Subject: ducted camera quadcopter for our dealers

We sell small camera aircraft through hobby dealers. Their customers film indoors and close to people, and ask us for a quadcopter with ducted 3-inch propellers that can brush a wall or a person without the blades touching. We expect to sell 3,000 a year.

It carries 290 g on top: a four-cell pack (14.8 V, 160 g, XT60 plug) and an action camera (130 g), each under its own 16 mm strap, in turns of up to 3 g. It should lift at least twice its take-off weight. Ready to fly without the battery, it may weigh 320 g and measure 250 mm wide, 230 mm long and 60 mm high, aerials included.

It must take the digital video set that our dealers stock. The camera is 20 mm wide, with two M2 threads 6 mm apart in each side. The video unit is 44 long, 37.8 wide and 14.4 mm high and gives off 8 W. The memory card and USB-C port in its left side must stay within reach. The pilot sets the camera by hand from level to at least 40 degrees up, and the lens must never be the first thing to hit a wall.

Customers crash. Please allow for 100 N straight back on either side of the nose, 50 N sideways on the rim, and 50 N down on top when a hand straps the battery on. It flies in dry weather, in air up to 45 °C.

Dealers do the repairs. They must be able to change a broken duct with hand tools and no soldering.

The frame, without motors and electronics, should cost us no more than 45 euros to make, with tooling spread over the first year. How and where it is made is up to you.

The designer's answer:

## What each rotor must lift

At the brief's limits the craft takes off at 320 + 290 = 610 g, or 6.0 N. Twice that is 12 N, so each rotor must give 3.0 N. I size the frame for 3.5 N.

A 76 mm propeller sweeps 0.00454 m². I assume that half the shaft power becomes useful flow.

| State | Thrust | Shaft power | Speed | Torque needed | Motor gives |
|---|---|---|---|---|---|
| Hover | 1.5 N | 35 W | 26,000 rpm | 0.013 N m | 0.019 rated |
| Full | 3.5 N | 126 W | 40,000 rpm | 0.030 N m | 0.036 peak |

A bought 1408 outrunner of 4,000 rpm per volt covers both. It makes 2.4 mN m per ampere, so its peak takes 15 A. Four motors draw 60 A, which is the XT60's rating. The propeller sits directly on the bell, whose shaft runs in two ball bearings.

## Four ducts round a video unit

The video unit is the largest thing inside, and it decides where the rotors go.

| Choice | Option | Result |
|---|---|---|
| Rotor places | Square, 113 apart, unit in the middle | Only 16 mm between the bumpers at the capacitor's rear end; with a battery lead on each side it needs 10 + 2 × 3.5 = 17. Loses |
| | Square and close, unit on top | Lifts the payload by about the unit's 14.4 mm. Loses |
| | **126 across, 95 along** | Unit sits low; 27 mm between the bumpers |
| Frame | All four ducts in one moulding | One mould over 200 mm long, and one crack scraps the frame. Loses |
| | **Flat plates on posts, loose ducts** | One small mould serves all four ducts |
| Plate sheet | Carbon-fibre laminate | About six times as stiff, but dear, and it screens aerials. Loses on price |
| | **Phenolic laminate** | Cheap and clear to radio, but weaker and softer |
| | **Glass-epoxy laminate, for the ring plates only** | Clear to radio and 2.5 times as strong as phenolic, but costs more |

With 126 by 95, the unit's corner is 50.9 mm from the rotor axis (√(44.1² + 25.5²)), and the bumper's radius is 49.5. The bumpers of one side overlap and become one piece.

## Spokes below, rings above

The bottom plate is 3 mm thick. Each motor pad has three spokes, 120 degrees apart. The inboard one is 5 mm wide and runs to the spine. The outer two end under posts that carry a 1.5 mm ring plate, 24 mm above. Tabs on the two ring plates are clamped on four more posts in the bay.

If the inboard spoke took all the thrust, it would see 3.5 × 49.7 = 174 N mm on 5 × 3² / 6 = 7.5 mm³, or 23 MPa, where the laminate bears roughly 100. Strength is ample, but stiffness is not. At 8 GPa that spoke alone gives 1.6 mm, which with a 17 g motor and propeller means a first frequency near 50 to 60 Hz.

## A thin duct in a thick bumper

The duct's wall is 1.4 mm over most of its height and about 1 mm at the foot. Its bore is 77.7 mm at the narrowest and begins to flare just below the propeller, where the tip gap is about 1.1 mm. The duct stands on the outer spokes, and the ring plate holds down its ledge, so it needs no screws. A rib lands on a post if the duct is turned wrongly; otherwise its foot could crush the motor leads.

The foam reaches 3.2 mm beyond the ring and 2.1 mm beyond its screw bosses, so it meets the wall first.

## A nose that hits before the lens does

Two 6 mm guards stand either side of the camera, joined by a cross brace. The lens rim reaches furthest forward at about 36 degrees of tilt, and the guards are still 1.7 mm ahead of it.

The guard's bow is 1.8 mm thick at its thinnest. As a beam over its 20.5 mm opening it sees 100 × 20.5 / 4 = 513 N mm on 3.2 mm³, or 160 MPa. Aluminium 6061-T6 yields at about 275.

The camera turns on its upper screws. The lower ones run in arc slots whose ends stop it at 0 and 45 degrees. Friction holds the setting: a shake of 10 g on 8.2 g, 3 mm below the pivot, makes 2.4 N mm, while one lower screw clamped at 100 N resists with about 100 × 0.15 × 6 = 90.

## 27.5 mm of bay

The bay's height is a sum: 11.4 for the two boards, 14.4 for the video unit and 1.7 for the battery strap under the deck. The stack screws end 0.4 mm below the unit. The speed controller lies on brass feet; the flight controller floats above it on grommets, away from vibration.

## Sheet, mould and bar

At 3,000 craft a year, small moulds pay and dies for the guards do not.

| Piece | Material | Process | What it asks of the shape |
|---|---|---|---|
| Bottom plate, deck, cheeks | Phenolic laminate | Routed | Inside corners no tighter than the cutter |
| Ring plates | Glass-epoxy laminate | Routed | The same |
| Ducts | PC | Injection moulded | 0.5 degree draft, parting at the ledge |
| Bumpers | Foam | Contour cut on the router | Cuts from above and below only |
| Posts, standoffs, brace | Aluminium 6061-T6 | Turned | One diameter, tapped both ends |
| Guards | Aluminium 6061-T6 | Milled | Drilled reliefs in the inside corners |
| Video saddles | PA6-GF30 | Injection moulded | 1 degree draft |
| Antenna holder | PA12 | Powder printed | Slanted sockets and snap tongues need no slides |
| Battery pad; film under the boards | EPDM; PET | Die cut | Flat, self-adhesive |
| Two boards | FR4 | Etched and placed | Four holes on 20 × 20 |

Motors, propellers, the video set, aerials, receiver, plugs and screws are bought.

## Leads that stay off the blades

Three leads from each motor are taped to the inboard spoke and pass under duct and foam to the speed controller. The battery leads leave beside the tail, tied to a lug on the antenna holder, so that a pull on the plug does not reach the solder. The camera's cable has slack for the whole tilt.

## Building it, and changing a duct

Posts and motors go on the bottom plate first, then the antenna holder, the boards, the saddles and the finished camera cage. Bumpers, ducts and ring plates drop on from above, followed by the video unit, the deck and the propellers.

To change a duct, the dealer takes out eight deck screws and four ring screws, lifts off the deck, its spacers and the ring plate, and draws the duct up over the propeller.

## Against the brief

- **Size:** met. 225 wide, 206 long and 51 mm high over the aerials, against 250, 230 and 60, which leaves room for larger bumpers.
- **Mass, 320 g:** to be tested. I estimate 294 g, without what the wider rings, larger bumpers and thicker ducts add. Each millimetre of wall on all four ducts costs nearly 30 g, so the rings must do most of the stiffening.
- **Lift, twice the weight:** to be tested. 14 N on 584 g would be 2.4 times.
- **Payload at 3 g:** to be tested. Its 9 N is under a fifth of the strapping load below. The deck's waist and slots take the two 16 mm straps.
- **Video set:** met. The cheeks stand 20 mm apart and take screws 6 mm apart. The saddles leave the 37.8 by 44 mm unit 0.2 mm of play on each side, and the bay keeps 14.4 mm of height for it.
- **Card and USB-C in reach:** to be tested with real plugs. The bumper is cut back to leave about 15 mm at the port.
- **Tilt:** met, 0 to 45 degrees where 40 is asked.
- **Lens protected:** met. Over the whole tilt the lens stays at least 1.2 mm inside the guards' curve.
- **100 N on the nose:** to be tested. The guard holds; the laminate prongs behind it are unproven.
- **50 N on the rim:** to be tested. A free hoop sees 0.318 × 50 × 44.4 = 706 N mm on 3.6 mm³, or 196 MPa. Foam and posts help, but I don't count on them. Phenolic laminate bears roughly 100 and would break, so the ring plates are cut from glass-epoxy laminate, which bears roughly 250 and is clear to radio, but costs more and adds 4 g to the craft.
- **50 N on the deck:** to be tested. I work out 75 MPa at the weakest section.
- **Blades never touch:** missed, on my estimate. The ducts enclose them, but a hard bump between two posts can press the thin wall onto a propeller. As a free hoop of 20 GPa, the ring gives 0.149 × 50 × 44.4³ / (20,000 × 6.9) = 4.7 mm under the rim's 50 N, and the tip gap is 1.1. A blade could shatter there next to someone, so the rings must grow wider outwards, and the wall a little thicker, until the rim's 50 N leaves the blades free. By how much has to be worked out for both together; it adds weight and needs larger bumpers with a wider bore.
- **45 °C air:** to be tested. I have not worked out how hot the speed controller gets. It and the video unit, with its 8 W, need a test in flight and in still air.
- **Duct change without soldering:** met. All twelve screws take one 1.3 mm hex key.
- **45 euros:** not costed. Phenolic sheet for all plates but the rings, one duct mould and guards without dies serve it, but I must still add up the frame's pieces and first-year tooling before release.

The phenolic plates are the main trade-off. They serve the price, but cause the low frequency, which may show in the picture. If tests confirm that, the plates must be cut from a stiffer sheet, to the same outlines but at a higher price.

The model that follows still has narrow rings, thin-walled ducts and the smaller bumpers with their narrower bore. I won't release it for production until all three are changed.

design.py (build123d, millimetres) builds the pieces and their assembly, and ends with product, the parts list, where each made piece names the folder of its shop programs. Its other words: bodies: what moves as one, the first standing still; joins: how the copies of a body hold; joints: a tree, each at 0 in the pose drawn; holds_by: the pair that keeps a setting, or hand, or load; stops: copies that meet at the end of a range; cables: drawn only; order: each copy with the way it comes from, and how far; show: about six seconds of the product at work; in_place: wound, tied or threaded where it sits; carries: the load of its use; yearly: how many are made in a year; spec: the ratings, loads, sizes and flows of such a product; drives: what moves each axis; tools: tool points with their payload; balances: it walks, flies, swims or balances. Part 1 of 2:

FILE: design.py
"""Ducted 3-inch cinewhoop, 158 mm wheelbase. The nose points to -y; the craft's left is +x."""
from math import acos, atan2, cos, degrees, hypot, radians, sin, tan

from build123d import *


# Rotor axes and spokes
ROTOR_X, ROTOR_Y = 63, 47.5
SPOKE_ANGLE, SPOKE_PITCH = 30, 120  # the inboard spoke, from x; between spokes
ARM_W, SPOKE_W, SPOKE_END_W = 5, 4, 6.4
POST_R = 44.5  # from the rotor axis

# M2 button head screws, ISO 7380 pattern
M2, M2_PITCH, M2_CORE, M2_CLEAR = 2, 0.4, 1.6, 2.2
HEAD_D, HEAD_H, KEY_AF = 3.5, 1.3, 1.3
TAP_DEPTH, DRILL_DEPTH = 6.5, 8

# Plates and levels; the craft stands on its screw heads
PLATE_T, RING_T, DECK_T, CHEEK_T = 3, 1.5, 2, 1.5
POST_D, RING_RISE, DECK_RISE = 4, 24, 2  # diameter; from the bottom plate to the rings, and from these to the deck
RECESS_D, RECESS = 4.2, 0.5  # takes a pillar's foot in the bottom plate and a spacer in the deck
BAY_H = RING_RISE + RING_T + DECK_RISE
POST_L, STANDOFF_L, SPACER_L = RING_RISE + RECESS, BAY_H + RECESS, DECK_RISE + RECESS
PILLAR_EDGE, KNURL_FROM, KNURL_TO = 0.3, 1.5, 6.5
Z_PLATE = HEAD_H
Z_BAY = Z_PLATE + PLATE_T
Z_RING = Z_BAY + RING_RISE
Z_DECK = Z_BAY + BAY_H
Z_TOP = Z_DECK + DECK_T
MID_X, MID_Y = 15.5, 25  # middle posts
TAIL_X, TAIL_Y = 12, 77  # rear standoffs
NOSE_X, NOSE_Y = 13.2, -71.7  # screws of the guards

# Bottom plate
MOTOR_PCD, MOTOR_RELIEF = 12, 5.5  # 4 x M2 on 12, the mount of 14xx motors
STACK_PITCH = 20  # 20 x 20 M2 board mount
SPINE_W, SPINE_NOSE, SPINE_TAIL, SPINE_WINDOW = 40, -78.5, 81, 12

# Ring plate
RING_OD, RING_ID, RING_WAIST, RING_BOSS_D = 92.6, 85, 31, 5.8
TAB_FROM, TAB_TO, TAB_TIP = 22.4, 28.5, 12.2  # the video unit lifts out between the tabs

# Deck
DECK_W, DECK_NECK, DECK_WAIST, DECK_NOSE, DECK_TAIL = 37.4, 34.6, 26, -75.5, 80.3
NOTCH_END, NOTCH_R = -61.5, 8
SLOT_W, SLOT_L, SLOT_X, SLOT_Y, MID_SLOT_Y = 4.6, 18, 8.5, 50.3, -45
CHEVRON_W, CHEVRON_BAND, CHEVRON_SWEEP, CHEVRON_TIPS = 21.6, 7.5, 6, (10.5, 22.5)
CROSS_W, CROSS_WAIST, WINDOW_FROM, WINDOW_TO = 15, 9, 64, 71
CORNER_R = 0.8
GRIP_T, GRIP_TAIL, GRIP_HOLE = 1.5, 35, 3.8

# Duct and bumper
SKIRT = 1.5  # both reach so far below the top of the spokes
Z_SKIRT = Z_BAY - SKIRT
DUCT_H, DUCT_WALL, THROAT_D, LIP_D, LIP_T, FLARE_H, DRAFT = 27.5, 1.4, 77.6, 84.6, 1, 10, 0.5
OUTLET_H, OUTLET_STEP = 6, 0.2  # the seam round the foot of the bore
LEDGE_D, LEDGE_T, LEDGE_GAP, ROOT_R = 87, 0.8, 6, 0.35  # under the ring plate
KEY_W, KEY_H, KEY_SLOT_L, KEY_SLOT_H = 1.4, 4, 10, 3.5  # lands on a post if the duct is turned wrongly, before its foot meets the motor leads
NOTCH_W, LEAD_WAY_H = 7, 3.6
FOAM_OD, FOAM_ID, FOAM_H, FOAM_BRIDGE, FOAM_R = 99, 78.7, 24, 33, 2.6  # the bore stretches 2% over the duct
FOAM_MOUTH_D, FOAM_MOUTH_ANGLE = 83, 30  # countersunk for the duct's flare
FOAM_HOLE = (13.5, 25.5, 7.3)  # apex, base, half of the base
SCALLOP_R, SCALLOP_W, SCALLOP_END, SCALLOP_H = 42.5, 36, 19, 7.5  # room for the video unit's card and USB-C plug

# Camera cage
GUARD_W, GUARD_R, GUARD_Y, GUARD_CHIN, GUARD_EDGE = 6, 16.8, -75.7, 23, 0.3
GUARD_INNER_R, GUARD_INNER_Y, TONGUE_T, FOOT_T, FOOT_Y, GUARD_END = 13.4, -77, 3, 4, -85, -68.5
GUARD_X = NOSE_X - GUARD_W / 2
BRACE_Y, BRACE_Z, BRACE_BOSS_R = -82, 4, 2.7
GUARD_STEP = SPINE_NOSE - 0.2
GUARD_RELIEFS = [(GUARD_Y + 0.7, Z_DECK + 0.7), (GUARD_STEP + 0.7, Z_BAY - 0.7)]  # drilled, so that the plates' edges go right in
POCKET_Y, POCKET_W, TAB_PLAY, REBATE_Y = -72.2, 4, 0.1, -85
PIVOT_Y, PIVOT_Z, LOCK_R = -74.5, 19.5, 6
TILT, TILT_MAX = 22, 45
CAMERA_W, CAMERA_L, CAMERA_FACE, COLLAR_D, COLLAR_L, LENS_D, LENS_L = 20, 14, 3.6, 15.5, 3, 14, 6.5
POCKET_DEPTH = CAMERA_W / 2 + CHEEK_T - GUARD_X
BRACE_L = CAMERA_W  # its screws clamp the cheeks between it and the guards

# Motor 1408 and propeller
BELL_D, BELL_ID, BELL_FROM, BELL_SEAT, SEAT_D, STUD_D, STUD_L = 19, 17.2, 3, 15.5, 9, 5, 12.5
BASE_D, BASE_T, TUBE_D, TUBE_H = 17, 2.5, 6.4, 13
STATOR_D, STATOR_H, STATOR_FROM, TEETH, MAGNETS, AIR_GAP = 14, 8, 4.2, 9, 12, 0.2
SHAFT_D, BEARING_D, BEARING_W, BEARING_AT = 2, 5, 2.5, (1, 10.5)
PROP_D, PROP_PITCH, HUB_D, HUB_H, BLADES = 76, 76, 10, 6, 3
BLADE = [(3.5, 5, 1.6), (10, 7.5, 1.2), (17, 10.5, 1), (24, 11.5, 0.9), (31, 10.5, 0.7), (PROP_D / 2 - 0.1, 6, 0.5)]  # radius, chord, thickness
Z_PROP = Z_BAY + BELL_SEAT
WRAP_FROM, WRAP_W, WRAP_T = 13, 9, 0.3  # tape round the inboard spoke and its leads

# Board stack. A threaded foot locks each screw to the plate; its nut clamps the speed controller through a sleeve, on which the gyro board floats
ESC_T, FC_T, FC_HOLE, BOARD_R = 1.2, 1, 3.6, 1.5
STACK_FOOT_H, NUT_AF, STACK_NUT_H, STACK_SCREW_L = 2, 4, 1.6, 14  # the screw passes right through its nut, which sits on the lock patch
DAMPER_D, DAMPER_UNDER, DAMPER_OVER, DAMPER_BORE = 5, 3, 0.7, 2.6  # 5.3 long when free; drawn as far as its sleeve lets the nut squeeze it
FILM_T, FILM_HOLE = 0.1, 5
DAMPER_H = DAMPER_UNDER + FC_T + DAMPER_OVER
Z_ESC = Z_BAY + STACK_FOOT_H
Z_ESC_TOP = Z_ESC + ESC_T
Z_FC = Z_ESC_TOP + DAMPER_UNDER
Z_FC_TOP = Z_FC + FC_T
ESC_W, ESC_L, TONGUE_W, TONGUE_Y, POWER_TONGUE_Y, FC_W = 40, 31, 21, 21, 24, 30
PHASE_X, PHASE_YS, PHASE_LAND = 18.2, (2.5, 7.5, 12.5), (2.6, 4)  # all lands are on the top face
POWER_X, POWER_Y, POWER_LAND = 7, 19.6, (5.6, 7.4)  # plus on the left
CAP_D, CAP_L, CAP_Y, CAP_PITCH = 10, 16, 30, 5
SH_PITCH, SH_DEEP, SH_H, SH_GRIP, SH_OUT, SH_PRESS = 1, 4.25, 2.9, 3, 2, 0.06  # JST SH
USB_W, USB_DEEP, USB_H, USB_PROUD = 7.5, 5, 2.5, 0.6  # USB Micro-B
VIDEO_SOCKET_X, BOOT_AT = -2.5, (-17, 9)  # the boot button faces the way the USB socket does
ESC_MOUTH, FC_MOUTH, USB_MOUTH = TONGUE_Y - 0.7, FC_W / 2 - 0.7, ESC_W / 2  # the sockets' mouths, from the middle; a USB plug's grip stays outside the video unit

# Video unit, its saddles, tail
VIDEO_W, VIDEO_L, VIDEO_H, VIDEO_PORT_Z, COAX_X = 37.8, 44, 14.4, 8, 10
STRAP_WAY = 1.7  # between the video unit and the deck, for the battery's strap
Z_VIDEO = Z_DECK - STRAP_WAY - VIDEO_H
PAD_W, PAD_L, PAD_T, PAD_X, PAD_Y = 4, 7, 2.5, 15.6, 18  # drawn free; the deck squeezes it by a third
CAMERA_PLUG_W, CAMERA_PLUG_H = 9, 1.6
SLEEVE_D, SLEEVE_BORE = 7.2, POST_D + 0.3
SADDLE_WALL, SADDLE_DRAFT, FENCE_H, SHELF_X, SHELF_Y, SADDLE_PLAY = 1.3, 1, 3.5, 11.5, 17, 0.2
HOLDER_WALL, HOLDER_Y, HOLDER_WINDOW = 2, 82.5, (11, 9)
ANTENNA_ROOT, ANTENNA_SPLAY, ANTENNA_RISE = (6, 83.5, 22), 45, 50
STEM_D, STEM_L, FERRULE_D, FERRULE_L, RADOME_D, RADOME_L = 4, 35, 5, 9, 10, 13
JAW_D, JAW_L, JAW_FLOOR, JAW_BORE, JAW_MOUTH = 7.6, 12, 1.5, FERRULE_D + 0.2, 5.8  # the socket of the antenna's ferrule
LATCH_W, LATCH_SLIT, BARB, BARB_AT, BARB_LAND = 2.4, 0.6, 0.5, FERRULE_L + 0.2, 0.8  # a tongue in its wall snaps over the ferrule; a fingernail lifts it
COAX_PLUG_D = 3.6  # passes through the socket's floor
LEAD_D, LEAD_Z, LEAD_TURN, PHASE_D = 3.5, 12, 30, 1.5  # 14 and 24 AWG silicone wire; the battery leads pass the tail one above the other
LUG_T, LUG_L, LUG_LIP, TIE_AT = 2.4, 9.5, 1.2, 7  # the battery leads are tied to it
TIE_W, TIE_T, TIE_HEAD = 2.5, 1, (5, 4.7, 3.6)  # cable tie 2.5 x 100
RECEIVER_W, RECEIVER_L, RECEIVER_H, RECEIVER_AT, TAPE_T = 11, 17, 3, (5, 60), 0.8
XT60_W, XT60_L, XT60_H, XT60_PITCH, XT60_CAP_L = 15.6, 16, 8.2, 7.2, 9
XT60_AT, XT60_TURN = (-32, 94), 68  # on its leads, behind the right bumper

BELOW = (Align.CENTER, Align.CENTER, Align.MAX)
ABOVE = (Align.CENTER, Align.CENTER, Align.MIN)


def polar(r, angle, about=(0, 0)):
    return about[0] + r * cos(radians(angle)), about[1] + r * sin(radians(angle))


def rounded(corners):
    """A face through corners (x, y, radius)."""
    with BuildSketch(mode=Mode.PRIVATE) as face:
        with BuildLine():
            Polyline([c[:2] for c in corners], close=True)
        make_face()
        for x, y, r in corners:
            if r:
                fillet(face.vertices().sort_by_distance((x, y, 0))[0], r)
    flat = face.sketch.face()
    return flat if flat.normal_at().Z > 0 else -flat


def both_sides(corners):
    """The corners of a left half, followed by their mirror images."""
    return corners + [(-x, y, r) for x, y, r in reversed(corners) if x]


def hollows(sketch):
    """The sharp inside corners of the outline that a sketch has so far."""
    edges = sketch.face().outer_wire().order_edges()
    way = sum((e @ t).cross(e @ (t + 0.25)).Z for e in edges for t in (0, 0.25, 0.5, 0.75))
    corners = [a @ 1 for a, b in zip(edges, edges[1:] + edges[:1]) if (a % 1).cross(b % 0).Z * way < -0.02 * abs(way)]
    return [v for v in sketch.vertices() if any((Vector(v) - p).length < 1e-4 for p in corners)]


# Each rotor's place, with its own +x along the inboard spoke
ROTORS = {"front left": (1, -1), "front right": (-1, -1), "rear right": (-1, 1), "rear left": (1, 1)}


def rotor_at(sx, sy, z=0):
    return Location((sx * ROTOR_X, sy * ROTOR_Y, z), (0, 0, degrees(atan2(-sy * sin(radians(SPOKE_ANGLE)), -sx * cos(radians(SPOKE_ANGLE))))))


def on_rotor(sx, sy, r, angle):
    p = (rotor_at(sx, sy) * Pos(*polar(r, angle))).position
    return p.X, p.Y


POSTS = [on_rotor(*s, POST_R, a) for s in ROTORS.values() for a in (SPOKE_PITCH, -SPOKE_PITCH)]
MOTOR_HOLES = [on_rotor(*s, MOTOR_PCD / 2, a) for s in ROTORS.values() for a in range(45, 360, 90)]
MID_POSTS = [(sx * MID_X, sy * MID_Y) for sy in (-1, 1) for sx in (1, -1)]
STANDOFFS = [(TAIL_X, TAIL_Y), (-TAIL_X, TAIL_Y)]
NOSE_HOLES = [(NOSE_X, NOSE_Y), (-NOSE_X, NOSE_Y)]
STACK_HOLES = [(sx * STACK_PITCH / 2, sy * STACK_PITCH / 2) for sy in (-1, 1) for sx in (1, -1)]
SPARE_HOLES = [(x, y + sy * ROTOR_Y) for sy in (-1, 1) for x, y in STACK_HOLES]  # for other video units
PILLARS = POSTS + MID_POSTS + STANDOFFS
PLATE_HOLES = PILLARS + MOTOR_HOLES + NOSE_HOLES + STACK_HOLES + SPARE_HOLES
RING_HOLES = [(x - ROTOR_X, y) for x, y in POSTS if x > 0]
TAB_HOLES = [(MID_X - ROTOR_X, -MID_Y), (MID_X - ROTOR_X, MID_Y)]
PAIR = [(0, -ROTOR_Y), (0, ROTOR_Y)]  # the two ducts of one side, about their middle


def arm_outline():
    """A motor pad with its three spokes; the inboard one lies along +x."""
    def on_spoke(along, across, r):
        return *polar(across, SPOKE_PITCH - 90, polar(along, SPOKE_PITCH)), r

    end = POST_R + SPOKE_END_W / 2
    flank = [(7, SPOKE_W / 2, 3), (38.5, SPOKE_W / 2, 3), (41, SPOKE_END_W / 2, 2), (end, SPOKE_END_W / 2, 3)]
    half = [(54, ARM_W / 2, 0), (8.2, ARM_W / 2, 2), (5.6, 7.4, 2.4),
            *[on_spoke(a, b, r) for a, b, r in flank], *[on_spoke(a, -b, r) for a, b, r in flank[:0:-1]],
            on_spoke(9.6, -SPOKE_W / 2, 2), (-7.2, 3.4, 1.5), (-11.6, 2.2, 1.5)]
    return rounded(half + [(x, -y, r) for x, y, r in reversed(half)])


def make_bottom_plate():
    outer, notch = GUARD_X + GUARD_W, GUARD_X + 0.2
    spine = rounded(both_sides([(notch, NOTCH_END, NOTCH_R), (notch, SPINE_NOSE, 1), (outer, SPINE_NOSE, 1), (outer, -ROTOR_Y, 0), (SPINE_W / 2, -ROTOR_Y, 0),
                                (SPINE_W / 2, ROTOR_Y, 0), (MID_X, ROTOR_Y, 0), (MID_X, SPINE_TAIL, 3.5)]))
    arm = arm_outline()
    with BuildPart() as plate:
        with BuildSketch() as plan:
            add(spine)
            with GridLocations(2 * ROTOR_X, 2 * ROTOR_Y, 2, 2):
                Circle(FOAM_OD / 2 + 0.2, mode=Mode.SUBTRACT)  # clear of the bumpers
            with Locations(*[rotor_at(*s) for s in ROTORS.values()]):
                add(arm)
            fillet(hollows(plan), 1.5)
            with GridLocations(2 * ROTOR_X, 2 * ROTOR_Y, 2, 2):
                Circle(MOTOR_RELIEF / 2, mode=Mode.SUBTRACT)
            with Locations((0, 0), (0, -ROTOR_Y)):
                RectangleRounded(SPINE_WINDOW, SPINE_WINDOW, 3, mode=Mode.SUBTRACT)  # cooling air
            with Locations(*PLATE_HOLES):
                Circle(M2_CLEAR / 2, mode=Mode.SUBTRACT)
        extrude(amount=PLATE_T)
        with Locations(*[(x, y, PLATE_T) for x, y in PILLARS]):
            Cylinder(RECESS_D / 2, RECESS, align=BELOW, mode=Mode.SUBTRACT)
    return plate.part


def make_ring_plate():
    tip = TAB_TIP - ROTOR_X
    tabs = [rounded([(tip, s * TAB_FROM, 2.5), (tip + 18, s * TAB_FROM, 0), (tip + 18, s * TAB_TO, 0), (tip, s * TAB_TO, 2.5)]) for s in (1, -1)]
    with BuildPart() as ring:
        with BuildSketch() as plan:
            with Locations(*PAIR):
                Circle(RING_OD / 2)
            Rectangle(RING_WAIST, ROTOR_Y)
            add(tabs)
            with Locations(*RING_HOLES):
                Circle(RING_BOSS_D / 2)
            fillet(hollows(plan), 3)
            with Locations(*PAIR):
                Circle(RING_ID / 2, mode=Mode.SUBTRACT)
            with Locations(*RING_HOLES, *TAB_HOLES):
                Circle(M2_CLEAR / 2, mode=Mode.SUBTRACT)
        extrude(amount=RING_T)
    return ring.part


def deck_plan():
    w, neck, waist, r = DECK_W / 2, DECK_NECK / 2, DECK_WAIST / 2, CORNER_R
    side = [(waist, 9, 2), (w, 13.5, 2), (w, 35, 10), (neck - 0.7, SLOT_Y, 70), (w + 0.3, 64.5, 4)]
    outline = rounded(both_sides([
        (GUARD_X, NOTCH_END, NOTCH_R), (GUARD_X, DECK_NOSE, 0.5), (GUARD_X + GUARD_W, DECK_NOSE, 0.5), (GUARD_X + GUARD_W, -70, 6),
        *[(x, -y, k) for x, y, k in reversed(side)], *side, (15, 72, 6), (15, DECK_TAIL, 3), (8, DECK_TAIL, 1), (4, 74.5, 6)]))
    chevrons = [rounded(both_sides([(0, s * tip, r), (CHEVRON_W / 2, s * (tip + CHEVRON_SWEEP), r), (CHEVRON_W / 2, s * (tip + CHEVRON_SWEEP + CHEVRON_BAND), r),
                                    (0, s * (tip + CHEVRON_BAND), r)])) for tip in CHEVRON_TIPS for s in (1, -1)]
    c = CROSS_W / 2
    cross = rounded(both_sides([(0, -3.5, r), (c, -c, r), (c, -2.5, r), (CROSS_WAIST / 2, 0, r), (c, 2.5, r), (c, c, r), (0, 3.5, r)]))
    inner, outer = SLOT_X - SLOT_W / 2, SLOT_X + SLOT_W / 2
    windows = [rounded([(s * inner, WINDOW_FROM - 0.5, r), (s * outer, WINDOW_FROM + 1.5, r), (s * outer, WINDOW_TO + 1, r), (s * inner, WINDOW_TO - 1, r)]) for s in (1, -1)]
    with BuildSketch(mode=Mode.PRIVATE) as plan:
        add(outline)
        add([*chevrons, cross, *windows], mode=Mode.SUBTRACT)
        with Locations((0, MID_SLOT_Y), *[(sx * SLOT_X, sy * SLOT_Y) for sx in (1, -1) for sy in (1, -1)]):
            RectangleRounded(SLOT_W, SLOT_L, 2, mode=Mode.SUBTRACT)
    return plan.sketch.face()


def make_deck():
    plan = deck_plan()
    with BuildPart() as deck:
        with BuildSketch():
            add(plan)
            with Locations(*MID_POSTS, *STANDOFFS, *NOSE_HOLES):
                Circle(M2_CLEAR / 2, mode=Mode.SUBTRACT)
        extrude(amount=DECK_T)
        with Locations(*MID_POSTS):
            Cylinder(RECESS_D / 2, RECESS, align=ABOVE, mode=Mode.SUBTRACT)
    return deck.part


def make_battery_pad():
    """Has the deck's outline and cut-outs; both its ends follow the chevrons."""
    sweep = CHEVRON_SWEEP * 2 * DECK_W / CHEVRON_W
    nose = -CHEVRON_TIPS[1] + 0.2
    plan, span = deck_plan(), rounded(both_sides([(0, nose, 0), (DECK_W, nose - sweep, 0), (DECK_W, GRIP_TAIL + sweep * 0.6, 0), (0, GRIP_TAIL, 0)]))
    with BuildPart() as pad:
        with BuildSketch():
            add(plan)
            add(span, mode=Mode.INTERSECT)
            with Locations(*MID_POSTS):
                Circle(GRIP_HOLE / 2, mode=Mode.SUBTRACT)
        extrude(amount=GRIP_T)
    return pad.part


Z_LEDGE = Z_RING - Z_SKIRT  # in the duct; the mould parts here


def duct_wall():
    """The duct's wall in section, (radius, height): the outlet and the inside from the foot up, then the outside."""
    lean, knee = tan(radians(DRAFT)), DUCT_H - FLARE_H
    foot, seam, throat, lip = *(THROAT_D / 2 + z * lean for z in (0, OUTLET_H, knee)), LIP_D / 2
    outlet = [(seam + OUTLET_STEP + OUTLET_H * 2 * lean, 0), (seam + OUTLET_STEP, OUTLET_H), (seam, OUTLET_H)]
    inside = [outlet[-1], (throat, knee), (lip - LIP_T, DUCT_H)]
    outside = [(foot + DUCT_WALL, 0), (throat + DUCT_WALL, knee), (lip - 0.7, Z_LEDGE - LEDGE_T)]
    return outlet, inside, outside


def make_duct():
    outlet, inside, outside = duct_wall()
    lip, rim, under = LIP_D / 2, LEDGE_D / 2, Z_LEDGE - LEDGE_T
    with BuildPart() as duct:
        with BuildSketch(Plane.XZ) as section:
            with BuildLine():
                throat = Line(*inside[:2])
                TangentArc(*inside[1:], tangent=throat % 1)  # inlet flare
                Polyline(inside[2], (lip, DUCT_H), (lip, Z_LEDGE), (rim, Z_LEDGE), (rim, under), outside[2])  # lip and ledge
                skirt = Line(*outside[:2])
                TangentArc(*outside[1:], tangent=skirt % 1)
                Polyline(outside[0], *outlet)
            make_face()
            fillet([section.vertices().sort_by_distance((*root, 0))[0] for root in ((lip, Z_LEDGE), outside[2])], ROOT_R)
        revolve(axis=Axis.Z)
        with BuildSketch(Plane.XY.offset(under - 1)):  # the ledge is open at the posts
            with PolarLocations(lip, 2, SPOKE_PITCH, 2 * SPOKE_PITCH):
                RectangleRounded(LEDGE_GAP, LEDGE_GAP, 1, align=(Align.MIN, Align.CENTER))
            Circle(lip + 0.05, mode=Mode.SUBTRACT)
        extrude(amount=LEDGE_T + 2, mode=Mode.SUBTRACT)
        with BuildSketch(Plane.XY.offset(Z_LEDGE)):  # the key, over the inboard spoke
            with Locations((POST_R, 0)):
                Rectangle(POST_R - lip + 1.3, KEY_W, align=(Align.MAX, Align.CENTER))
        extrude(amount=-KEY_H, taper=2)
        for angle, high in ((0, LEAD_WAY_H), (SPOKE_PITCH, SKIRT), (-SPOKE_PITCH, SKIRT)):  # the motor leads pass through the high notch
            with BuildSketch(Plane.YZ.rotated((0, 0, angle))) as notch:
                Trapezoid(NOTCH_W + 0.4, high, 86, align=(Align.CENTER, Align.MIN))
                fillet(notch.vertices().group_by(Axis.Y)[-1], ROOT_R)
            extrude(amount=POST_R, mode=Mode.SUBTRACT)
    return duct.part


POST_WAYS = [(y, degrees(atan2(py - y, px))) for _, y in PAIR for px, py in RING_HOLES if py * y > 0]  # duct's y, direction of the post
LEAD_WAYS = [(y, 180 + SPOKE_ANGLE * (1 if y > 0 else -1)) for _, y in PAIR]
RECESS_W, LEAD_WAY_W, FOAM_WAY_H = 7.2, 10, 5.5


def scallop():
    """Seen from above: the inner waist, set back under the ring plate."""
    with BuildSketch(mode=Mode.PRIVATE) as room:
        with Locations((-SCALLOP_END, 0)):
            Rectangle(FOAM_OD / 2 + 2 * FOAM_R - SCALLOP_END, SCALLOP_W, align=(Align.MAX, Align.CENTER))
        with Locations(*PAIR):
            Circle(SCALLOP_R, mode=Mode.SUBTRACT)
        fillet(room.vertices(), FOAM_R)
    return room.sketch.face()


def make_bumper():
    apex, base, half = FOAM_HOLE
    room = scallop()
    hole = rounded([(apex, 0, FOAM_R), (base, -half, FOAM_R), (base, half, FOAM_R)])
    with BuildPart() as foam:
        with BuildSketch() as plan:
            with Locations(*PAIR):
                Circle(FOAM_OD / 2)
            Rectangle(FOAM_BRIDGE, ROTOR_Y, align=(Align.MIN, Align.CENTER))
            fillet([v for v in hollows(plan) if v.X > 0], 15)
            fillet([v for v in hollows(plan) if v.X < 0], 3)
            add(hole, mode=Mode.SUBTRACT)
            with Locations(*PAIR):
                Circle(FOAM_ID / 2, mode=Mode.SUBTRACT)
            with Locations(*[Location((0, y), a) * Pos(POST_R - 3.5, 0) for y, a in POST_WAYS]):
                SlotOverall(2 * 3.5 + POST_D, 2 * FOAM_R, mode=Mode.SUBTRACT)  # round the posts
        extrude(amount=FOAM_H)
        with Locations(*[(x, y, FOAM_H) for x, y in PAIR]):
            Cone(FOAM_ID / 2 - 1, FOAM_MOUTH_D / 2, ((FOAM_MOUTH_D - FOAM_ID) / 2 + 1) / tan(radians(FOAM_MOUTH_ANGLE)), align=BELOW, mode=Mode.SUBTRACT)
        extrude(Pos(0, 0, FOAM_H) * room, amount=SCALLOP_H, dir=(0, 0, -1), mode=Mode.SUBTRACT)
        with BuildSketch(Plane.XY.offset(FOAM_H)):  # for the ducts' keys
            with Locations(*[Location((0, y), a) * Pos(POST_R - 4, 0) for y, a in LEAD_WAYS]):
                SlotOverall(KEY_SLOT_L, 2 * FOAM_R)
        extrude(amount=-KEY_SLOT_H, mode=Mode.SUBTRACT)
        with BuildSketch():  # over the spokes' ends
            with Locations(*[Location((0, y), a) * Pos(POST_R - 4, 0) for y, a in POST_WAYS]):
                SlotCenterToCenter(8, RECESS_W)
        extrude(amount=SKIRT, mode=Mode.SUBTRACT)
        with BuildSketch():  # over the inboard spokes and their leads
            with Locations(*[Location((0, y), a) * Pos(POST_R, 0) for y, a in LEAD_WAYS]):
                Rectangle(14, LEAD_WAY_W)
        extrude(amount=FOAM_WAY_H, mode=Mode.SUBTRACT)
    return foam.part


def pillar(length):
    """A turned pillar, tapped M2 at both ends."""
    point = M2_CORE / 2 / tan(radians(59))
    bore = [(M2 / 2, 0), (M2 / 2, TAP_DEPTH), (M2_CORE / 2, TAP_DEPTH), (M2_CORE / 2, DRILL_DEPTH), (0, DRILL_DEPTH + point)]
    skin = [(POST_D / 2, 0), (POST_D / 2, length)]
    with BuildPart() as part:
        with BuildSketch(Plane.XZ) as half:
            Polygon(*skin, *[(r, length - z) for r, z in bore], *bore[::-1], align=None)
            chamfer([half.vertices().sort_by_distance((*p, 0))[0] for p in skin], PILLAR_EDGE)
        revolve(axis=Axis.Z)
    return part.part


def make_post():
    return pillar(POST_L)


def make_standoff():
    return pillar(STANDOFF_L)


def make_brace():
    return pillar(BRACE_L)


def guard_outline():
    """The guard from the side: x is the craft's y, y its z."""
    centre, brace = (GUARD_Y, Z_TOP - GUARD_R), (BRACE_Y, BRACE_Z)
    chin = polar(GUARD_R, 180 + GUARD_CHIN, centre)
    away = (chin[0] - BRACE_Y, chin[1] - BRACE_Z)
    touch = polar(BRACE_BOSS_R, degrees(atan2(away[1], away[0]) + acos(BRACE_BOSS_R / hypot(*away))), brace)
    under, step, heel = Z_DECK - TONGUE_T, GUARD_STEP, Z_BAY + FOOT_T
    inner_centre = (GUARD_INNER_Y, under - GUARD_INNER_R)
    cheek = polar(GUARD_INNER_R, 195, inner_centre)
    with BuildSketch(mode=Mode.PRIVATE) as side:
        with BuildLine():
            RadiusArc((GUARD_Y, Z_TOP), chin, -GUARD_R)
            Line(chin, touch)
            RadiusArc(touch, polar(BRACE_BOSS_R, 270, brace), -BRACE_BOSS_R)
            Polyline(polar(BRACE_BOSS_R, 270, brace), (step, Z_PLATE), (step, Z_BAY), (GUARD_END, Z_BAY), (GUARD_END, heel), (FOOT_Y, heel), cheek)
            RadiusArc(cheek, (GUARD_INNER_Y, under), GUARD_INNER_R)
            Polyline((GUARD_INNER_Y, under), (GUARD_END, under), (GUARD_END, Z_DECK), (GUARD_Y, Z_DECK), (GUARD_Y, Z_TOP))
        make_face()
        fillet([side.vertices().sort_by_distance((*corner, 0))[0] for corner in ((FOOT_Y, heel), cheek)], 4)
    return side.sketch.face()


def make_left_guard():
    """Its inner face lies on x = 0; y and z are the craft's."""
    outline = guard_outline()
    with BuildPart() as guard:
        with BuildSketch(Plane.YZ):
            add(outline)
        extrude(amount=GUARD_W)
        chamfer(guard.faces().filter_by(Axis.X).edges(), GUARD_EDGE)
        with BuildSketch(Plane.YZ):
            with Locations((BRACE_Y, BRACE_Z), *GUARD_RELIEFS):
                Circle(M2_CLEAR / 2)
        extrude(amount=GUARD_W, mode=Mode.SUBTRACT)
        with Locations((0, POCKET_Y, PIVOT_Z)):
            Box(2 * POCKET_DEPTH, POCKET_W, BAY_H, align=ABOVE, mode=Mode.SUBTRACT)  # takes the cheek's tab
        with Locations((0, REBATE_Y, PIVOT_Z)):
            Box(2 * POCKET_DEPTH, BAY_H, BAY_H, align=(Align.CENTER, Align.MIN, Align.MAX), mode=Mode.SUBTRACT)  # takes the cheek's foot
        with Locations((GUARD_W / 2, NOSE_Y, PIVOT_Z)):
            Cylinder(M2 / 2, 2 * BAY_H, mode=Mode.SUBTRACT)
    return guard.part


def make_right_guard():
    left = make_left_guard()
    with BuildPart() as guard:
        add(mirror(left, Plane.YZ, mode=Mode.PRIVATE))
    return guard.part


def make_cheek():
    """About the camera's pivot: x is the craft's y, y its z."""
    front, back = (POCKET_Y - PIVOT_Y + s * (POCKET_W - TAB_PLAY) / 2 for s in (-1, 1))
    low, high = Z_BAY - PIVOT_Z + TAB_PLAY, Z_DECK - PIVOT_Z - TAB_PLAY
    under, over, r = low + FOOT_T + 1, high - TONGUE_T - 1, CORNER_R
    eye, boss = (BRACE_Y - PIVOT_Y, BRACE_Z - PIVOT_Z), BRACE_BOSS_R - TAB_PLAY  # the foot reaches to the brace
    nose, heel, sole = eye[0] - boss, eye[0] + boss, eye[1] - boss
    outline = rounded([(back, low, 0.4), (back, under, r), (8, under, 2), (8, over, 2), (back, over, r), (back, high, 0.4), (front, high, 0.4),
                       (front, over, r), (-4.5, over, 3), (nose, 1.5, 4), (nose, sole, 2.5), (heel, sole, 2), (heel, low, r)])
    spare = degrees((M2_CLEAR - M2) / 2 / LOCK_R)
    with BuildPart() as cheek:
        with BuildSketch():
            add(outline)
            with Locations((0, 0), eye):
                Circle(M2_CLEAR / 2, mode=Mode.SUBTRACT)
            with BuildLine(mode=Mode.PRIVATE) as way:
                CenterArc((0, 0), LOCK_R, 270 - TILT_MAX + spare, TILT_MAX - 2 * spare)
            SlotArc(way.edge(), M2_CLEAR, mode=Mode.SUBTRACT)  # its ends stop the tilt
        extrude(amount=CHEEK_T)
    return cheek.part


def make_saddle():
    """Carries one end of the video unit."""
    side, end, leg = VIDEO_W / 2 + SADDLE_PLAY, VIDEO_L / 2 + SADDLE_PLAY, Z_VIDEO - Z_BAY
    lean = leg * tan(radians(SADDLE_DRAFT))
    shelf = rounded([(SHELF_X, SHELF_Y, 1), (side + SADDLE_WALL, SHELF_Y, 0), (side + SADDLE_WALL, end, 0), (MID_X + 2, MID_Y, 0), (SHELF_X, MID_Y, 1)])
    with BuildPart() as saddle:
        with BuildSketch():
            add([shelf, mirror(shelf, Plane.YZ, mode=Mode.PRIVATE)])
        extrude(amount=SADDLE_WALL, dir=(0, 0, -1))
        with Locations((MID_X, MID_Y), (-MID_X, MID_Y)):
            Cone(SLEEVE_D / 2 - lean, SLEEVE_D / 2, leg, align=BELOW)
        with BuildSketch():
            with Locations((0, end + SADDLE_WALL / 2)):
                Rectangle(2 * MID_X - POST_D, SADDLE_WALL)
            with Locations(*[(s * (side + SADDLE_WALL / 2), (SHELF_Y + end) / 2) for s in (1, -1)]):
                Rectangle(SADDLE_WALL, end - SHELF_Y)
        extrude(amount=FENCE_H, taper=SADDLE_DRAFT)
        with Locations((MID_X, MID_Y), (-MID_X, MID_Y)):
            Cone(SLEEVE_BORE / 2 + lean, SLEEVE_BORE / 2, leg, align=BELOW, mode=Mode.SUBTRACT)
    return saddle.part


def antenna_at(side):
    """The foot of an antenna's stem, with z along it."""
    x, y, z = ANTENNA_ROOT
    aft, out = polar(1, ANTENNA_SPLAY)
    return Plane((side * x, y, z), x_dir=(0, *polar(1, ANTENNA_RISE - 90)), z_dir=(side * out, *polar(aft, ANTENNA_RISE))).location


LUG_AT = Location((-TAIL_X, TAIL_Y, LEAD_Z), (0, 0, LEAD_TURN))  # on the right standoff, with y along the battery leads
LEAD_X = -SLEEVE_D / 2 - LEAD_D / 2  # their middle, from there


def make_antenna_holder():
    """Stands over the rear standoffs, between bottom plate and deck; in the craft's coordinates."""
    near, far = HOLDER_Y - HOLDER_WALL / 2, HOLDER_Y + HOLDER_WALL / 2
    bow = rounded(both_sides([(8.6, near, 0), (TAIL_X - 1.1, TAIL_Y + 0.5, 0), (TAIL_X + 1.1, TAIL_Y + 1.2, 0), (9.9, far, 0)]))
    sleeves, beside = [(x, y, Z_BAY) for x, y in STANDOFFS], (Align.MIN, Align.MIN, Align.CENTER)
    sockets, tip, mouth = (antenna_at(1), antenna_at(-1)), FERRULE_D / 2 - BARB, JAW_MOUTH / 2
    with BuildPart() as holder:
        with Locations(*sleeves):
            Cylinder(SLEEVE_D / 2, BAY_H, align=ABOVE)
        extrude(Pos(0, 0, Z_BAY) * bow, amount=BAY_H, dir=(0, 0, 1))
        with BuildSketch(Plane.XZ.offset(-HOLDER_Y)):  # for the coaxial cables
            with Locations((0, ANTENNA_ROOT[2] - 2)):
                RectangleRounded(*HOLDER_WINDOW, 2)
        extrude(amount=HOLDER_WALL, both=True, mode=Mode.SUBTRACT)
        with Locations(*sockets):
            with Locations((0, 0, -JAW_FLOOR)):
                Cylinder(JAW_D / 2, JAW_FLOOR + JAW_L, align=ABOVE)
            Cylinder(COAX_PLUG_D / 2 + 0.2, JAW_L, mode=Mode.SUBTRACT)
            Cylinder(JAW_BORE / 2, JAW_L, align=ABOVE, mode=Mode.SUBTRACT)
            with Locations((0, 0, JAW_L)):
                Cone(JAW_BORE / 2, mouth, 0.5, align=BELOW, mode=Mode.SUBTRACT)  # lead-in
            with GridLocations(0, LATCH_W + LATCH_SLIT, 1, 2):  # the tongue lies on the side away from the bow
                Box(JAW_D / 2, LATCH_SLIT, JAW_L, align=(Align.MIN, Align.CENTER, Align.MIN), mode=Mode.SUBTRACT)
        with BuildSketch(*[Plane(socket * Plane.XZ.location) for socket in sockets]):  # its barb
            Polygon((tip, BARB_AT), (mouth, BARB_AT), (mouth, JAW_L), (tip, BARB_AT + BARB_LAND), align=None)
        extrude(amount=LATCH_W / 2, both=True)
        with Locations(LUG_AT * Pos(0.05 - SLEEVE_D / 2, 0)):
            Box(LUG_T, LUG_L, 2 * LEAD_D, align=beside)
            with Locations((0, LUG_L - LUG_LIP)):
                Box(LUG_T, LUG_LIP, 2 * (LEAD_D + LUG_LIP), align=beside)  # keeps the tie on
        with Locations(*sleeves):
            Cylinder(SLEEVE_BORE / 2, BAY_H, align=ABOVE, mode=Mode.SUBTRACT)
    return holder.part


ESC_CORNERS = both_sides([(x, y, BOARD_R) for x, y in ((TONGUE_W / 2, -TONGUE_Y), (TONGUE_W / 2, -ESC_L / 2), (ESC_W / 2, -ESC_L / 2),
                                                       (ESC_W / 2, ESC_L / 2), (TONGUE_W / 2, ESC_L / 2), (TONGUE_W / 2, POWER_TONGUE_Y))])
FC_CORNERS = [(x, s * FC_W / 2, 2 * BOARD_R) for x, s in ((FC_W / 2, -1), (FC_W / 2, 1), (USB_PROUD - USB_MOUTH, 1), (USB_PROUD - USB_MOUTH, -1))]


def board(corners, thick, hole):
    outline = rounded(corners)
    with BuildPart() as part:
        with BuildSketch():
            add(outline)
            with Locations(*STACK_HOLES):
                Circle(hole / 2, mode=Mode.SUBTRACT)
        extrude(amount=thick)
    return part.part


def make_speed_controller():
    return board(ESC_CORNERS, ESC_T, M2_CLEAR)


def make_flight_controller():
    return board(FC_CORNERS, FC_T, FC_HOLE)


def make_insulator():
    outline = rounded(ESC_CORNERS)
    with BuildPart() as film:
        with BuildSketch():
            add(outline)
            RectangleRounded(SPINE_WINDOW, SPINE_WINDOW, 3, mode=Mode.SUBTRACT)
            with Locations(*STACK_HOLES):
                Circle(FILM_HOLE / 2, mode=Mode.SUBTRACT)
        extrude(amount=FILM_T)
    return film.part


# Bought pieces

def make_screw(length):
    with BuildPart() as screw:
        with BuildSketch(Plane.XZ):
            with BuildLine():
                Polyline((1, HEAD_H), (0, HEAD_H), (0, -length), (M2 / 2 - 0.2, -length), (M2 / 2, 0.2 - length), (M2 / 2, 0), (HEAD_D / 2, 0), (HEAD_D / 2, 0.3))
                RadiusArc((HEAD_D / 2, 0.3), (1, HEAD_H), -1.8)
            make_face()
        revolve(axis=Axis.Z)
        with BuildSketch(Plane.XY.offset(HEAD_H)):
            RegularPolygon(KEY_AF / 2, 6, major_radius=False)
        extrude(amount=-0.9, mode=Mode.SUBTRACT)
    return screw.part


def make_nut(d, flats, high, collar=0):
    with BuildPart() as nut:
        with BuildSketch():
            RegularPolygon(flats / 2, 6, major_radius=False)
        extrude(amount=high)
        with BuildSketch(Plane.XZ):
            r, e = flats / 2, flats / 12
            Polygon((0, 0), (r, 0), (r + e, e * 0.75), (r + e, high - e * 0.75), (r, high), (0, high), align=None)
        revolve(axis=Axis.Z, mode=Mode.INTERSECT)
        if collar:
            with Locations((0, 0, high)):
                Cone(flats * 0.47, flats * 0.4, collar, align=ABOVE)
        Hole(d / 2)
    return nut.part


def make_tube(outside, bore, length):
    with BuildPart() as tube:
        Cylinder(outside / 2, length, align=ABOVE)
        Hole(bore / 2)
    return tube.part


def make_lead_wrap():
    """About the motor's axis, on top of the bottom plate."""
    high = PLATE_T + PHASE_D + 0.1
    with BuildPart() as wrap:
        with BuildSketch(Plane.YZ.offset(WRAP_FROM)):
            with Locations((0, high / 2 - PLATE_T)):
                RectangleRounded(ARM_W + 2 * WRAP_T, high + 2 * WRAP_T, WRAP_T)
                Rectangle(ARM_W, high, mode=Mode.SUBTRACT)
        extrude(amount=WRAP_W)
    return wrap.part


def make_cable_tie():
    """Closed round the lug and both battery leads, which run along y; its head lies behind the lug."""
    wide, high = LEAD_D + LUG_T + 0.05, 2 * LEAD_D
    with BuildPart() as tie:
        with BuildSketch(Plane.XZ):
            with Locations(((wide - LEAD_D) / 2, 0)):
                RectangleRounded(wide + 2 * TIE_T, high + 2 * TIE_T, TIE_T)
                Rectangle(wide, high, mode=Mode.SUBTRACT)
        extrude(amount=TIE_W / 2, both=True)
        with Locations(Location((wide - LEAD_D / 2, 0), (0, 90, 0))):
            Box(*TIE_HEAD, align=ABOVE)
    return tie.part


def make_pad():
    with BuildPart() as pad:
        Box(PAD_W, PAD_L, PAD_T, align=ABOVE)
    return pad.part


def make_motor_base():
    with BuildPart() as base:
        with BuildSketch():
            Circle(BASE_D / 2)
            with PolarLocations(BASE_D / 2 + 0.5, 3, 90, 270):
                Circle(3, mode=Mode.SUBTRACT)
            with Locations((BASE_D / 2 + 1, 0)):
                Rectangle(6, 4.6)  # sleeve over the three leads
            with PolarLocations(MOTOR_PCD / 2, 4, 45):
                Circle(M2 / 2, mode=Mode.SUBTRACT)
        extrude(amount=BASE_T)
        Cylinder(TUBE_D / 2, TUBE_H, align=ABOVE)
        Hole(BEARING_D / 2 - 0.6)
        Cylinder(BEARING_D / 2, BEARING_AT[0] + BEARING_W, align=ABOVE, mode=Mode.SUBTRACT)
        with Locations((0, 0, BEARING_AT[1])):
            Cylinder(BEARING_D / 2, BEARING_W, align=ABOVE, mode=Mode.SUBTRACT)
    return base.part


def make_motor_bearing():
    with BuildPart() as bearing:
        Cylinder(BEARING_D / 2, BEARING_W, align=ABOVE)
        Hole(SHAFT_D / 2 + 0.02)
    return bearing.part


def make_motor_stator():
    with BuildPart() as stator:
        with BuildSketch(Plane.XY.offset(STATOR_FROM)):
            Circle(STATOR_D / 2)
            Circle(STATOR_D / 2 - 0.6, mode=Mode.SUBTRACT)
            with PolarLocations(STATOR_D / 2, TEETH, 180 / TEETH):
                Rectangle(2, 1, mode=Mode.SUBTRACT)
            with PolarLocations(5.1, TEETH):
                Rectangle(3, 1.2)
            Circle(TUBE_D / 2 + 0.7)
            Circle(TUBE_D / 2, mode=Mode.SUBTRACT)
        extrude(amount=STATOR_H)
    return stator.part


def make_motor_windings():
    with BuildPart() as coils:
        for k in range(TEETH):
            with BuildSketch(Plane.YZ.rotated((0, 0, k * 360 / TEETH)).offset(4.1)):
                with Locations((0, STATOR_FROM + STATOR_H / 2)):
                    RectangleRounded(2.7, STATOR_H + 2, 1)
                    Rectangle(1.2, STATOR_H, mode=Mode.SUBTRACT)
            extrude(amount=2.1)
        with BuildSketch(Plane.XY.offset(STATOR_FROM - 1.2)):  # links between the coils
            Circle(4.8)
            Circle(4.2, mode=Mode.SUBTRACT)
        extrude(amount=0.6)
    return coils.part


def make_motor_bell():
    roof = BELL_SEAT - 1.7
    with BuildPart() as bell:
        with BuildSketch(Plane.XZ):
            Polygon((0, 0.4), (1.6, 0.4), (1.6, 0.9), (SHAFT_D / 2, 0.9), (SHAFT_D / 2, TUBE_H + 0.05), (1.6, TUBE_H + 0.05), (1.6, roof), (BELL_ID / 2, roof),
                    (BELL_ID / 2, BELL_FROM), (BELL_D / 2, BELL_FROM), (BELL_D / 2, roof + 0.3), (BELL_D / 2 - 1, BELL_SEAT - 0.5), (SEAT_D / 2, BELL_SEAT - 0.5),
                    (SEAT_D / 2, BELL_SEAT), (STUD_D / 2, BELL_SEAT), (STUD_D / 2, BELL_SEAT + STUD_L - 0.5), (STUD_D / 2 - 0.5, BELL_SEAT + STUD_L), (0, BELL_SEAT + STUD_L), align=None)
        revolve(axis=Axis.Z)
        with BuildSketch(Plane.XY.offset(roof)):  # air windows
            Circle(BELL_ID / 2 - 0.5)
            Circle(SEAT_D / 2 + 0.3, mode=Mode.SUBTRACT)
            with PolarLocations(BELL_D / 3, 6):
                Rectangle(6, 1.6, mode=Mode.SUBTRACT)
        extrude(amount=2, mode=Mode.SUBTRACT)
        with BuildSketch(Plane.XY.offset(STATOR_FROM)):  # magnets
            Circle(BELL_ID / 2 + 0.1)
            Circle(STATOR_D / 2 + AIR_GAP, mode=Mode.SUBTRACT)
            with PolarLocations(BELL_ID / 2, MAGNETS):
                Rectangle(4, 0.8, mode=Mode.SUBTRACT)
        extrude(amount=STATOR_H)
    return bell.part


def aerofoil(chord, thick):
    with BuildSketch(mode=Mode.PRIVATE) as foil:
        with BuildLine():
            tail, nose = [[(s * chord / 2, k * 0.1) for k in (1, -1)] for s in (-1, 1)]
            ThreePointArc(tail[0], (0, thick * 0.7), nose[0])
            Line(*nose)
            ThreePointArc(nose[1], (0, -thick * 0.3), tail[1])
            Line(*tail)
        make_face()
    return foil.sketch


def make_propeller(hand):
    """hand 1 lifts when it turns anticlockwise, seen from above."""
    sections = [Plane.YZ.offset(r) * Location((0, HUB_H / 2), hand * min(degrees(atan2(PROP_PITCH, radians(360) * r)), 28)) * aerofoil(chord, thick)
                for r, chord, thick in BLADE]
    with BuildPart() as blade:
        loft(sections)
    with BuildPart() as propeller:
        Cylinder(HUB_D / 2, HUB_H, align=ABOVE)
        with PolarLocations(0, BLADES):
            add(blade.part)
        Hole(STUD_D / 2 + 0.03)
    return propeller.part


CAMERA_AXIS = Plane((0, -CAMERA_FACE, -LOCK_R / 2), x_dir=(1, 0, 0), z_dir=(0, -1, 0))  # on the case's front
CAMERA_THREADS = [(s, z) for s in (1, -1) for z in (0, -LOCK_R)]


def make_camera():
    """Level, about its pivot."""
    with BuildPart() as case:
        with BuildSketch(CAMERA_AXIS):
            RectangleRounded(CAMERA_W, CAMERA_W, 2)
        extrude(amount=-CAMERA_L)
        chamfer(case.faces().sort_by(Axis.Y)[-1].edges(), 1.2)
        chamfer(case.faces().sort_by(Axis.Y)[0].edges(), 0.4)
        with Locations(CAMERA_AXIS):
            Cylinder(COLLAR_D / 2, COLLAR_L, align=ABOVE)
            with Locations((-7.2, 7.2), (7.2, -7.2)):  # sunk screws of the case
                CounterBoreHole(0.6, 1.5, 0.8, 1.3)
        for s, z in CAMERA_THREADS:
            with Locations(Location((s * CAMERA_W / 2, 0, z), (0, 90, 0))):
                Cylinder(M2 / 2, 7, mode=Mode.SUBTRACT)
    return case.part


def make_lens():
    with BuildPart() as lens:
        with BuildSketch(Plane.XY):
            tip, face = -CAMERA_FACE - COLLAR_L - LENS_L, -CAMERA_FACE - COLLAR_L
            with BuildLine():
                Polyline((0, tip + 0.1), (0, face), (LENS_D / 2, face), (LENS_D / 2, tip + 0.6), (LENS_D / 2 - 0.6, tip), (4, tip), (3.4, tip + 1))
                TangentArc((0, tip + 0.1), (3.4, tip + 1), tangent=(1, 0))
            make_face()
        revolve(axis=Axis.Y)
    return lens.part


def make_video_unit():
    with BuildPart() as unit:
        Box(VIDEO_W, VIDEO_L, VIDEO_H, align=ABOVE)
        chamfer(unit.edges().filter_by(Axis.Y), 1.2)
        with Locations((0, 0, VIDEO_H)):
            with GridLocations(2.6, 0, 11, 1):
                Box(1.1, VIDEO_L - 10, 1.2, mode=Mode.SUBTRACT)  # cooling ribs
        with BuildSketch(Plane.YZ.offset(VIDEO_W / 2)):
            with Locations((-10, VIDEO_PORT_Z)):
                SlotOverall(8.4, 2.6)  # USB-C
            with Locations((6, VIDEO_PORT_Z)):
                Rectangle(11.5, 1.2)  # memory card
        extrude(amount=-4, mode=Mode.SUBTRACT)
        with Locations(Location((0, VIDEO_L / 2, VIDEO_PORT_Z), (90, 0, 0))):
            Box(8 * SH_PITCH + 0.8, 1.9, SH_GRIP, align=ABOVE, mode=Mode.SUBTRACT)
            with Locations((COAX_X, 0), (-COAX_X, 0)):
                Cylinder(1.2, SH_GRIP, align=ABOVE, mode=Mode.SUBTRACT)  # MMCX
        with Locations((0, -VIDEO_L / 2, VIDEO_PORT_Z)):
            Box(CAMERA_PLUG_W, 2 * SH_GRIP, CAMERA_PLUG_H, mode=Mode.SUBTRACT)  # the camera's socket
    return unit.part


def make_camera_plug():
    """About the middle of the socket's mouth."""
    with BuildPart() as plug:
        Box(CAMERA_PLUG_W + SH_PRESS, SH_GRIP, CAMERA_PLUG_H, align=(Align.CENTER, Align.MIN, Align.CENTER))
        Box(CAMERA_PLUG_W + 1, SH_OUT, CAMERA_PLUG_H + 1, align=(Align.CENTER, Align.MAX, Align.CENTER))
    return plug.part


def make_coax_plug():
    with BuildPart() as plug:
        Cylinder(1.2, SH_GRIP, align=BELOW)
        Cylinder(COAX_PLUG_D / 2, 4, align=ABOVE)
    return plug.part


def make_antenna():
    with BuildPart() as antenna:
        with Locations((0, 0, STEM_L)):
            Cylinder(RADOME_D / 2, RADOME_L, align=ABOVE)
        fillet(antenna.edges().filter_by(GeomType.CIRCLE), 2)
        Cylinder(STEM_D / 2, STEM_L, align=ABOVE)
        Cylinder(FERRULE_D / 2, FERRULE_L, align=ABOVE)
        chamfer(antenna.edges().sort_by(Axis.Z)[0], 0.5)
    return antenna.part


def make_socket(ways):
    """JST SH, side entry: its mouth lies on y = 0 and faces -y."""
    with BuildPart() as socket:
        Box(ways * SH_PITCH + 2, SH_DEEP, SH_H, align=(Align.CENTER, Align.MIN, Align.MIN))
        with Locations((0, 0, SH_H / 2)):
            Box(ways * SH_PITCH + 0.8, 2 * SH_GRIP, 1.9, mode=Mode.SUBTRACT)
    return socket.part


def make_plug(ways):
    """About the middle of the socket's mouth."""
    with BuildPart() as plug:
        Box(ways * SH_PITCH + 0.8 + SH_PRESS, SH_GRIP, 1.9, align=(Align.CENTER, Align.MIN, Align.CENTER))
        Box(ways * SH_PITCH + 2, SH_OUT, SH_H - 0.2, align=(Align.CENTER, Align.MAX, Align.CENTER))
    return plug.part

def make_usb_socket():
    with BuildPart() as socket:
        with BuildSketch(Plane.XZ):
            for inset, mode in ((0, Mode.ADD), (0.3, Mode.SUBTRACT)):
                w, h = USB_W / 2 - inset, USB_H - inset
                Polygon((1 - w, inset), (w - 1, inset), (w, 1.1), (w, h), (-w, h), (-w, 1.1), align=None, mode=mode)
        extrude(amount=-USB_DEEP)
        with Locations((0, USB_DEEP, 1.5)):
            Box(USB_W - 0.4, 1.2, 1.6, align=(Align.CENTER, Align.MAX, Align.CENTER))
            Box(5, USB_DEEP - 0.8, 0.6, align=(Align.CENTER, Align.MAX, Align.CENTER))
    return socket.part


def make_damper():
    with BuildPart() as damper:
        Cylinder(DAMPER_D / 2, DAMPER_H, align=ABOVE)
        with BuildSketch(Plane.XY.offset(DAMPER_UNDER)):
            Circle(DAMPER_D)
            Circle(FC_HOLE / 2, mode=Mode.SUBTRACT)
        extrude(amount=FC_T, mode=Mode.SUBTRACT)
        Hole(DAMPER_BORE / 2)
    return damper.part


def make_capacitor():
    """Lies on its tape along +y, its legs bent down onto the speed controller."""
    with BuildPart() as can:
        with Locations(Location((0, 0, CAP_D / 2), (-90, 0, 0))):
            Cylinder(CAP_D / 2, CAP_L, align=ABOVE)
        fillet(can.edges().filter_by(GeomType.CIRCLE), 0.8)
        pad, tip = Z_ESC_TOP - Z_BAY - TAPE_T, POWER_Y - CAP_Y - 1.5
        for s in (1, -1):
            with BuildSketch(Plane.YZ.offset(s * CAP_PITCH / 2)):
                Polygon((tip, pad), (tip + 4.5, pad), (-2, CAP_D / 2 - 0.3), (1, CAP_D / 2 - 0.3), (1, CAP_D / 2 + 0.3), (-2.2, CAP_D / 2 + 0.3), (tip + 4.3, pad + 0.6), (tip, pad + 0.6), align=None)
            extrude(amount=0.3, both=True)
    return can.part


def make_receiver():
    with BuildPart() as receiver:
        Box(RECEIVER_W, RECEIVER_L, RECEIVER_H, align=ABOVE)
        fillet(receiver.edges().filter_by(Axis.Y), 0.8)
    return receiver.part


def make_tape():
    with BuildPart() as tape:
        Box(RECEIVER_W - 2, RECEIVER_L - 2, TAPE_T, align=ABOVE)
    return tape.part


def xt60_section():
    with BuildSketch(mode=Mode.PRIVATE) as section:
        Rectangle(XT60_H, XT60_W)
        chamfer(section.vertices().group_by(Axis.Y)[0], 2.4)
    return section.sketch


def make_battery_plug():
    """XT60, on edge, with its mouth toward +y."""
    section = xt60_section()
    with BuildPart() as plug:
        with BuildSketch(Plane.XZ.offset(-XT60_CAP_L)):
            add(section)
        extrude(amount=-XT60_L)
        offset(amount=-0.9, openings=plug.faces().sort_by(Axis.Y)[-1], kind=Kind.INTERSECTION)
        with Locations(*[Location((0, XT60_CAP_L, s * XT60_PITCH / 2), (-90, 0, 0)) for s in (1, -1)]):
            Cylinder(1.75, XT60_L - 1, align=ABOVE)
    return plug.part


def make_plug_cap():
    """The XT60's ribbed sheath over its solder cups."""
    section = xt60_section()
    with BuildPart() as cap:
        with BuildSketch(Plane.XZ):
            add(section)
        extrude(amount=-XT60_CAP_L)
        with Locations(*[(s * XT60_H / 2, y) for s in (1, -1) for y in (2, 4, 6)]):
            Box(0.8, 0.9, XT60_W, mode=Mode.SUBTRACT)
        with Locations(*[Location((0, 0, s * XT60_PITCH / 2), (-90, 0, 0)) for s in (1, -1)]):
            Hole(LEAD_D / 2 + 0.1)
    return cap.part


# Places
UPSIDE_DOWN = Rot(180, 0, 0)
CAMERA_AT = Location((0, PIVOT_Y, PIVOT_Z), (-TILT, 0, 0))
SOCKETS = {  # the middle of the mouth on the board, and its turn from facing the nose
    "esc": ((0, -ESC_MOUTH), 0), "fc": ((0, -FC_MOUTH), 0), "video": ((VIDEO_SOCKET_X, FC_MOUTH), 180),
    "receiver": ((FC_MOUTH, 0), 90), "usb": ((-USB_MOUTH, 0), -90)}


def socket_at(name, up=0):
    (x, y), turn = SOCKETS[name]
    return Location((x, y, (Z_ESC_TOP if name == "esc" else Z_FC_TOP) + up), (0, 0, turn))


Z_PORTS = Z_VIDEO + VIDEO_PORT_Z
XT60_PLACE = Location((*XT60_AT, LEAD_Z), (0, 0, XT60_TURN))
SIDES = [Location((ROTOR_X, 0)), Location((-ROTOR_X, 0), 180)]

if __name__ == "__main__":
    screw = {length: make_screw(length) for length in (4, 5, 6, 8, 10, STACK_SCREW_L)}
    ring, duct, bumper, post, standoff, cheek, saddle = make_ring_plate(), make_duct(), make_bumper(), make_post(), make_standoff(), make_cheek(), make_saddle()
    base, bearing, stator, windings, bell = make_motor_base(), make_motor_bearing(), make_motor_stator(), make_motor_windings(), make_motor_bell()
    prop_cw, prop_ccw, prop_nut, stack_nut = make_propeller(-1), make_propeller(1), make_nut(STUD_D, 8, 4.7, 1.5), make_nut(M2, NUT_AF, STACK_NUT_H)
    damper, antenna, coax_plug, socket_8, plug_8 = make_damper(), make_antenna(), make_coax_plug(), make_socket(8), make_plug(8)
    spacer, sleeve, stack_foot = make_tube(POST_D, M2_CLEAR, SPACER_L), make_tube(DAMPER_BORE, M2 + 0.1, DAMPER_H), make_nut(M2, NUT_AF, STACK_FOOT_H)
    pad, tape, wrap = make_pad(), make_tape(), make_lead_wrap()
    motors = [rotor_at(*s, Z_BAY) for s in ROTORS.values()]
    assembly = Compound(children=[
        Pos(0, 0, Z_PLATE) * make_bottom_plate(),  # Bottom plate-1
        *[Pos(0, 0, Z_RING) * side * ring for side in SIDES],  # Ring plate
        Pos(0, 0, Z_DECK) * make_deck(),  # Deck-1
        Pos(0, 0, Z_TOP) * make_battery_pad(),  # Battery pad-1
        *[rotor_at(*s, Z_SKIRT) * duct for s in ROTORS.values()],  # Duct
        *[Pos(0, 0, Z_SKIRT) * side * bumper for side in SIDES],  # Bumper
        *[Pos(x, y, Z_BAY - RECESS) * post for x, y in POSTS + MID_POSTS],  # Post
        *[Pos(x, y, Z_BAY - RECESS) * standoff for x, y in STANDOFFS],  # Standoff
        *[Pos(x, y, Z_RING + RING_T) * spacer for x, y in MID_POSTS],  # Spacer
        Pos(GUARD_X, 0, 0) * make_left_guard(),  # Left guard-1
        Pos(-GUARD_X, 0, 0) * make_right_guard(),  # Right guard-1
        Location((-BRACE_L / 2, BRACE_Y, BRACE_Z), (0, 90, 0)) * make_brace(),  # Brace-1
        *[Pos(x, PIVOT_Y, PIVOT_Z) * Plane.YZ.location * cheek for x in (CAMERA_W / 2, -CAMERA_W / 2 - CHEEK_T)],  # Cheek
        CAMERA_AT * make_camera(),  # Camera-1
        CAMERA_AT * Pos(0, 0, -LOCK_R / 2) * make_lens(),  # Lens-1
        *[CAMERA_AT * Location((s * (CAMERA_W / 2 + CHEEK_T), 0, z), (0, s * 90, 0)) * screw[4] for s, z in CAMERA_THREADS],  # Camera screw
        *[Location((s * (GUARD_X + GUARD_W), BRACE_Y, BRACE_Z), (0, s * 90, 0)) * screw[10] for s in (1, -1)],  # Brace screw
        *[Pos(x, y, Z_PLATE) * UPSIDE_DOWN * screw[8] for x, y in PILLARS],  # Bottom screw
        *[Pos(x, y, Z_PLATE) * UPSIDE_DOWN * screw[6] for x, y in NOSE_HOLES],  # Foot screw
        *[Pos(x, y, Z_RING + RING_T) * screw[6] for x, y in POSTS],  # Ring screw
        *[Pos(x, y, Z_TOP) * screw[6] for x, y in STANDOFFS],  # Tail screw
        *[Pos(x, y, Z_TOP) * screw[10] for x, y in MID_POSTS],  # Deck screw
        *[Pos(x, y, Z_TOP) * screw[5] for x, y in NOSE_HOLES],  # Guard screw
        *[at * base for at in motors],  # Motor base
        *[at * Pos(0, 0, z) * bearing for at in motors for z in BEARING_AT],  # Motor bearing
        *[at * stator for at in motors],  # Motor stator
        *[at * windings for at in motors],  # Motor windings
        *[at * bell for at in motors],  # Motor bell
        *[Pos(x, y, Z_PLATE) * UPSIDE_DOWN * screw[5] for x, y in MOTOR_HOLES],  # Motor screw
        *[at * wrap for at in motors],  # Lead wrap
        *[at * Pos(0, 0, BELL_SEAT) * prop_cw for at in motors[0::2]],  # Clockwise propeller
        *[at * Pos(0, 0, BELL_SEAT) * prop_ccw for at in motors[1::2]],  # Anticlockwise propeller
        *[at * Pos(0, 0, BELL_SEAT + HUB_H) * prop_nut for at in motors],  # Propeller nut
        *[Pos(x, y, Z_PLATE) * UPSIDE_DOWN * screw[STACK_SCREW_L] for x, y in STACK_HOLES],  # Stack screw
        *[Pos(x, y, Z_BAY) * stack_foot for x, y in STACK_HOLES],  # Stack foot
        *[Pos(x, y, Z_ESC_TOP) * damper for x, y in STACK_HOLES],  # Damper
        *[Pos(x, y, Z_ESC_TOP) * sleeve for x, y in STACK_HOLES],  # Damper sleeve
        *[Pos(x, y, Z_ESC_TOP + DAMPER_H) * stack_nut for x, y in STACK_HOLES],  # Stack nut
        Pos(0, 0, Z_BAY) * make_insulator(),  # Insulator-1
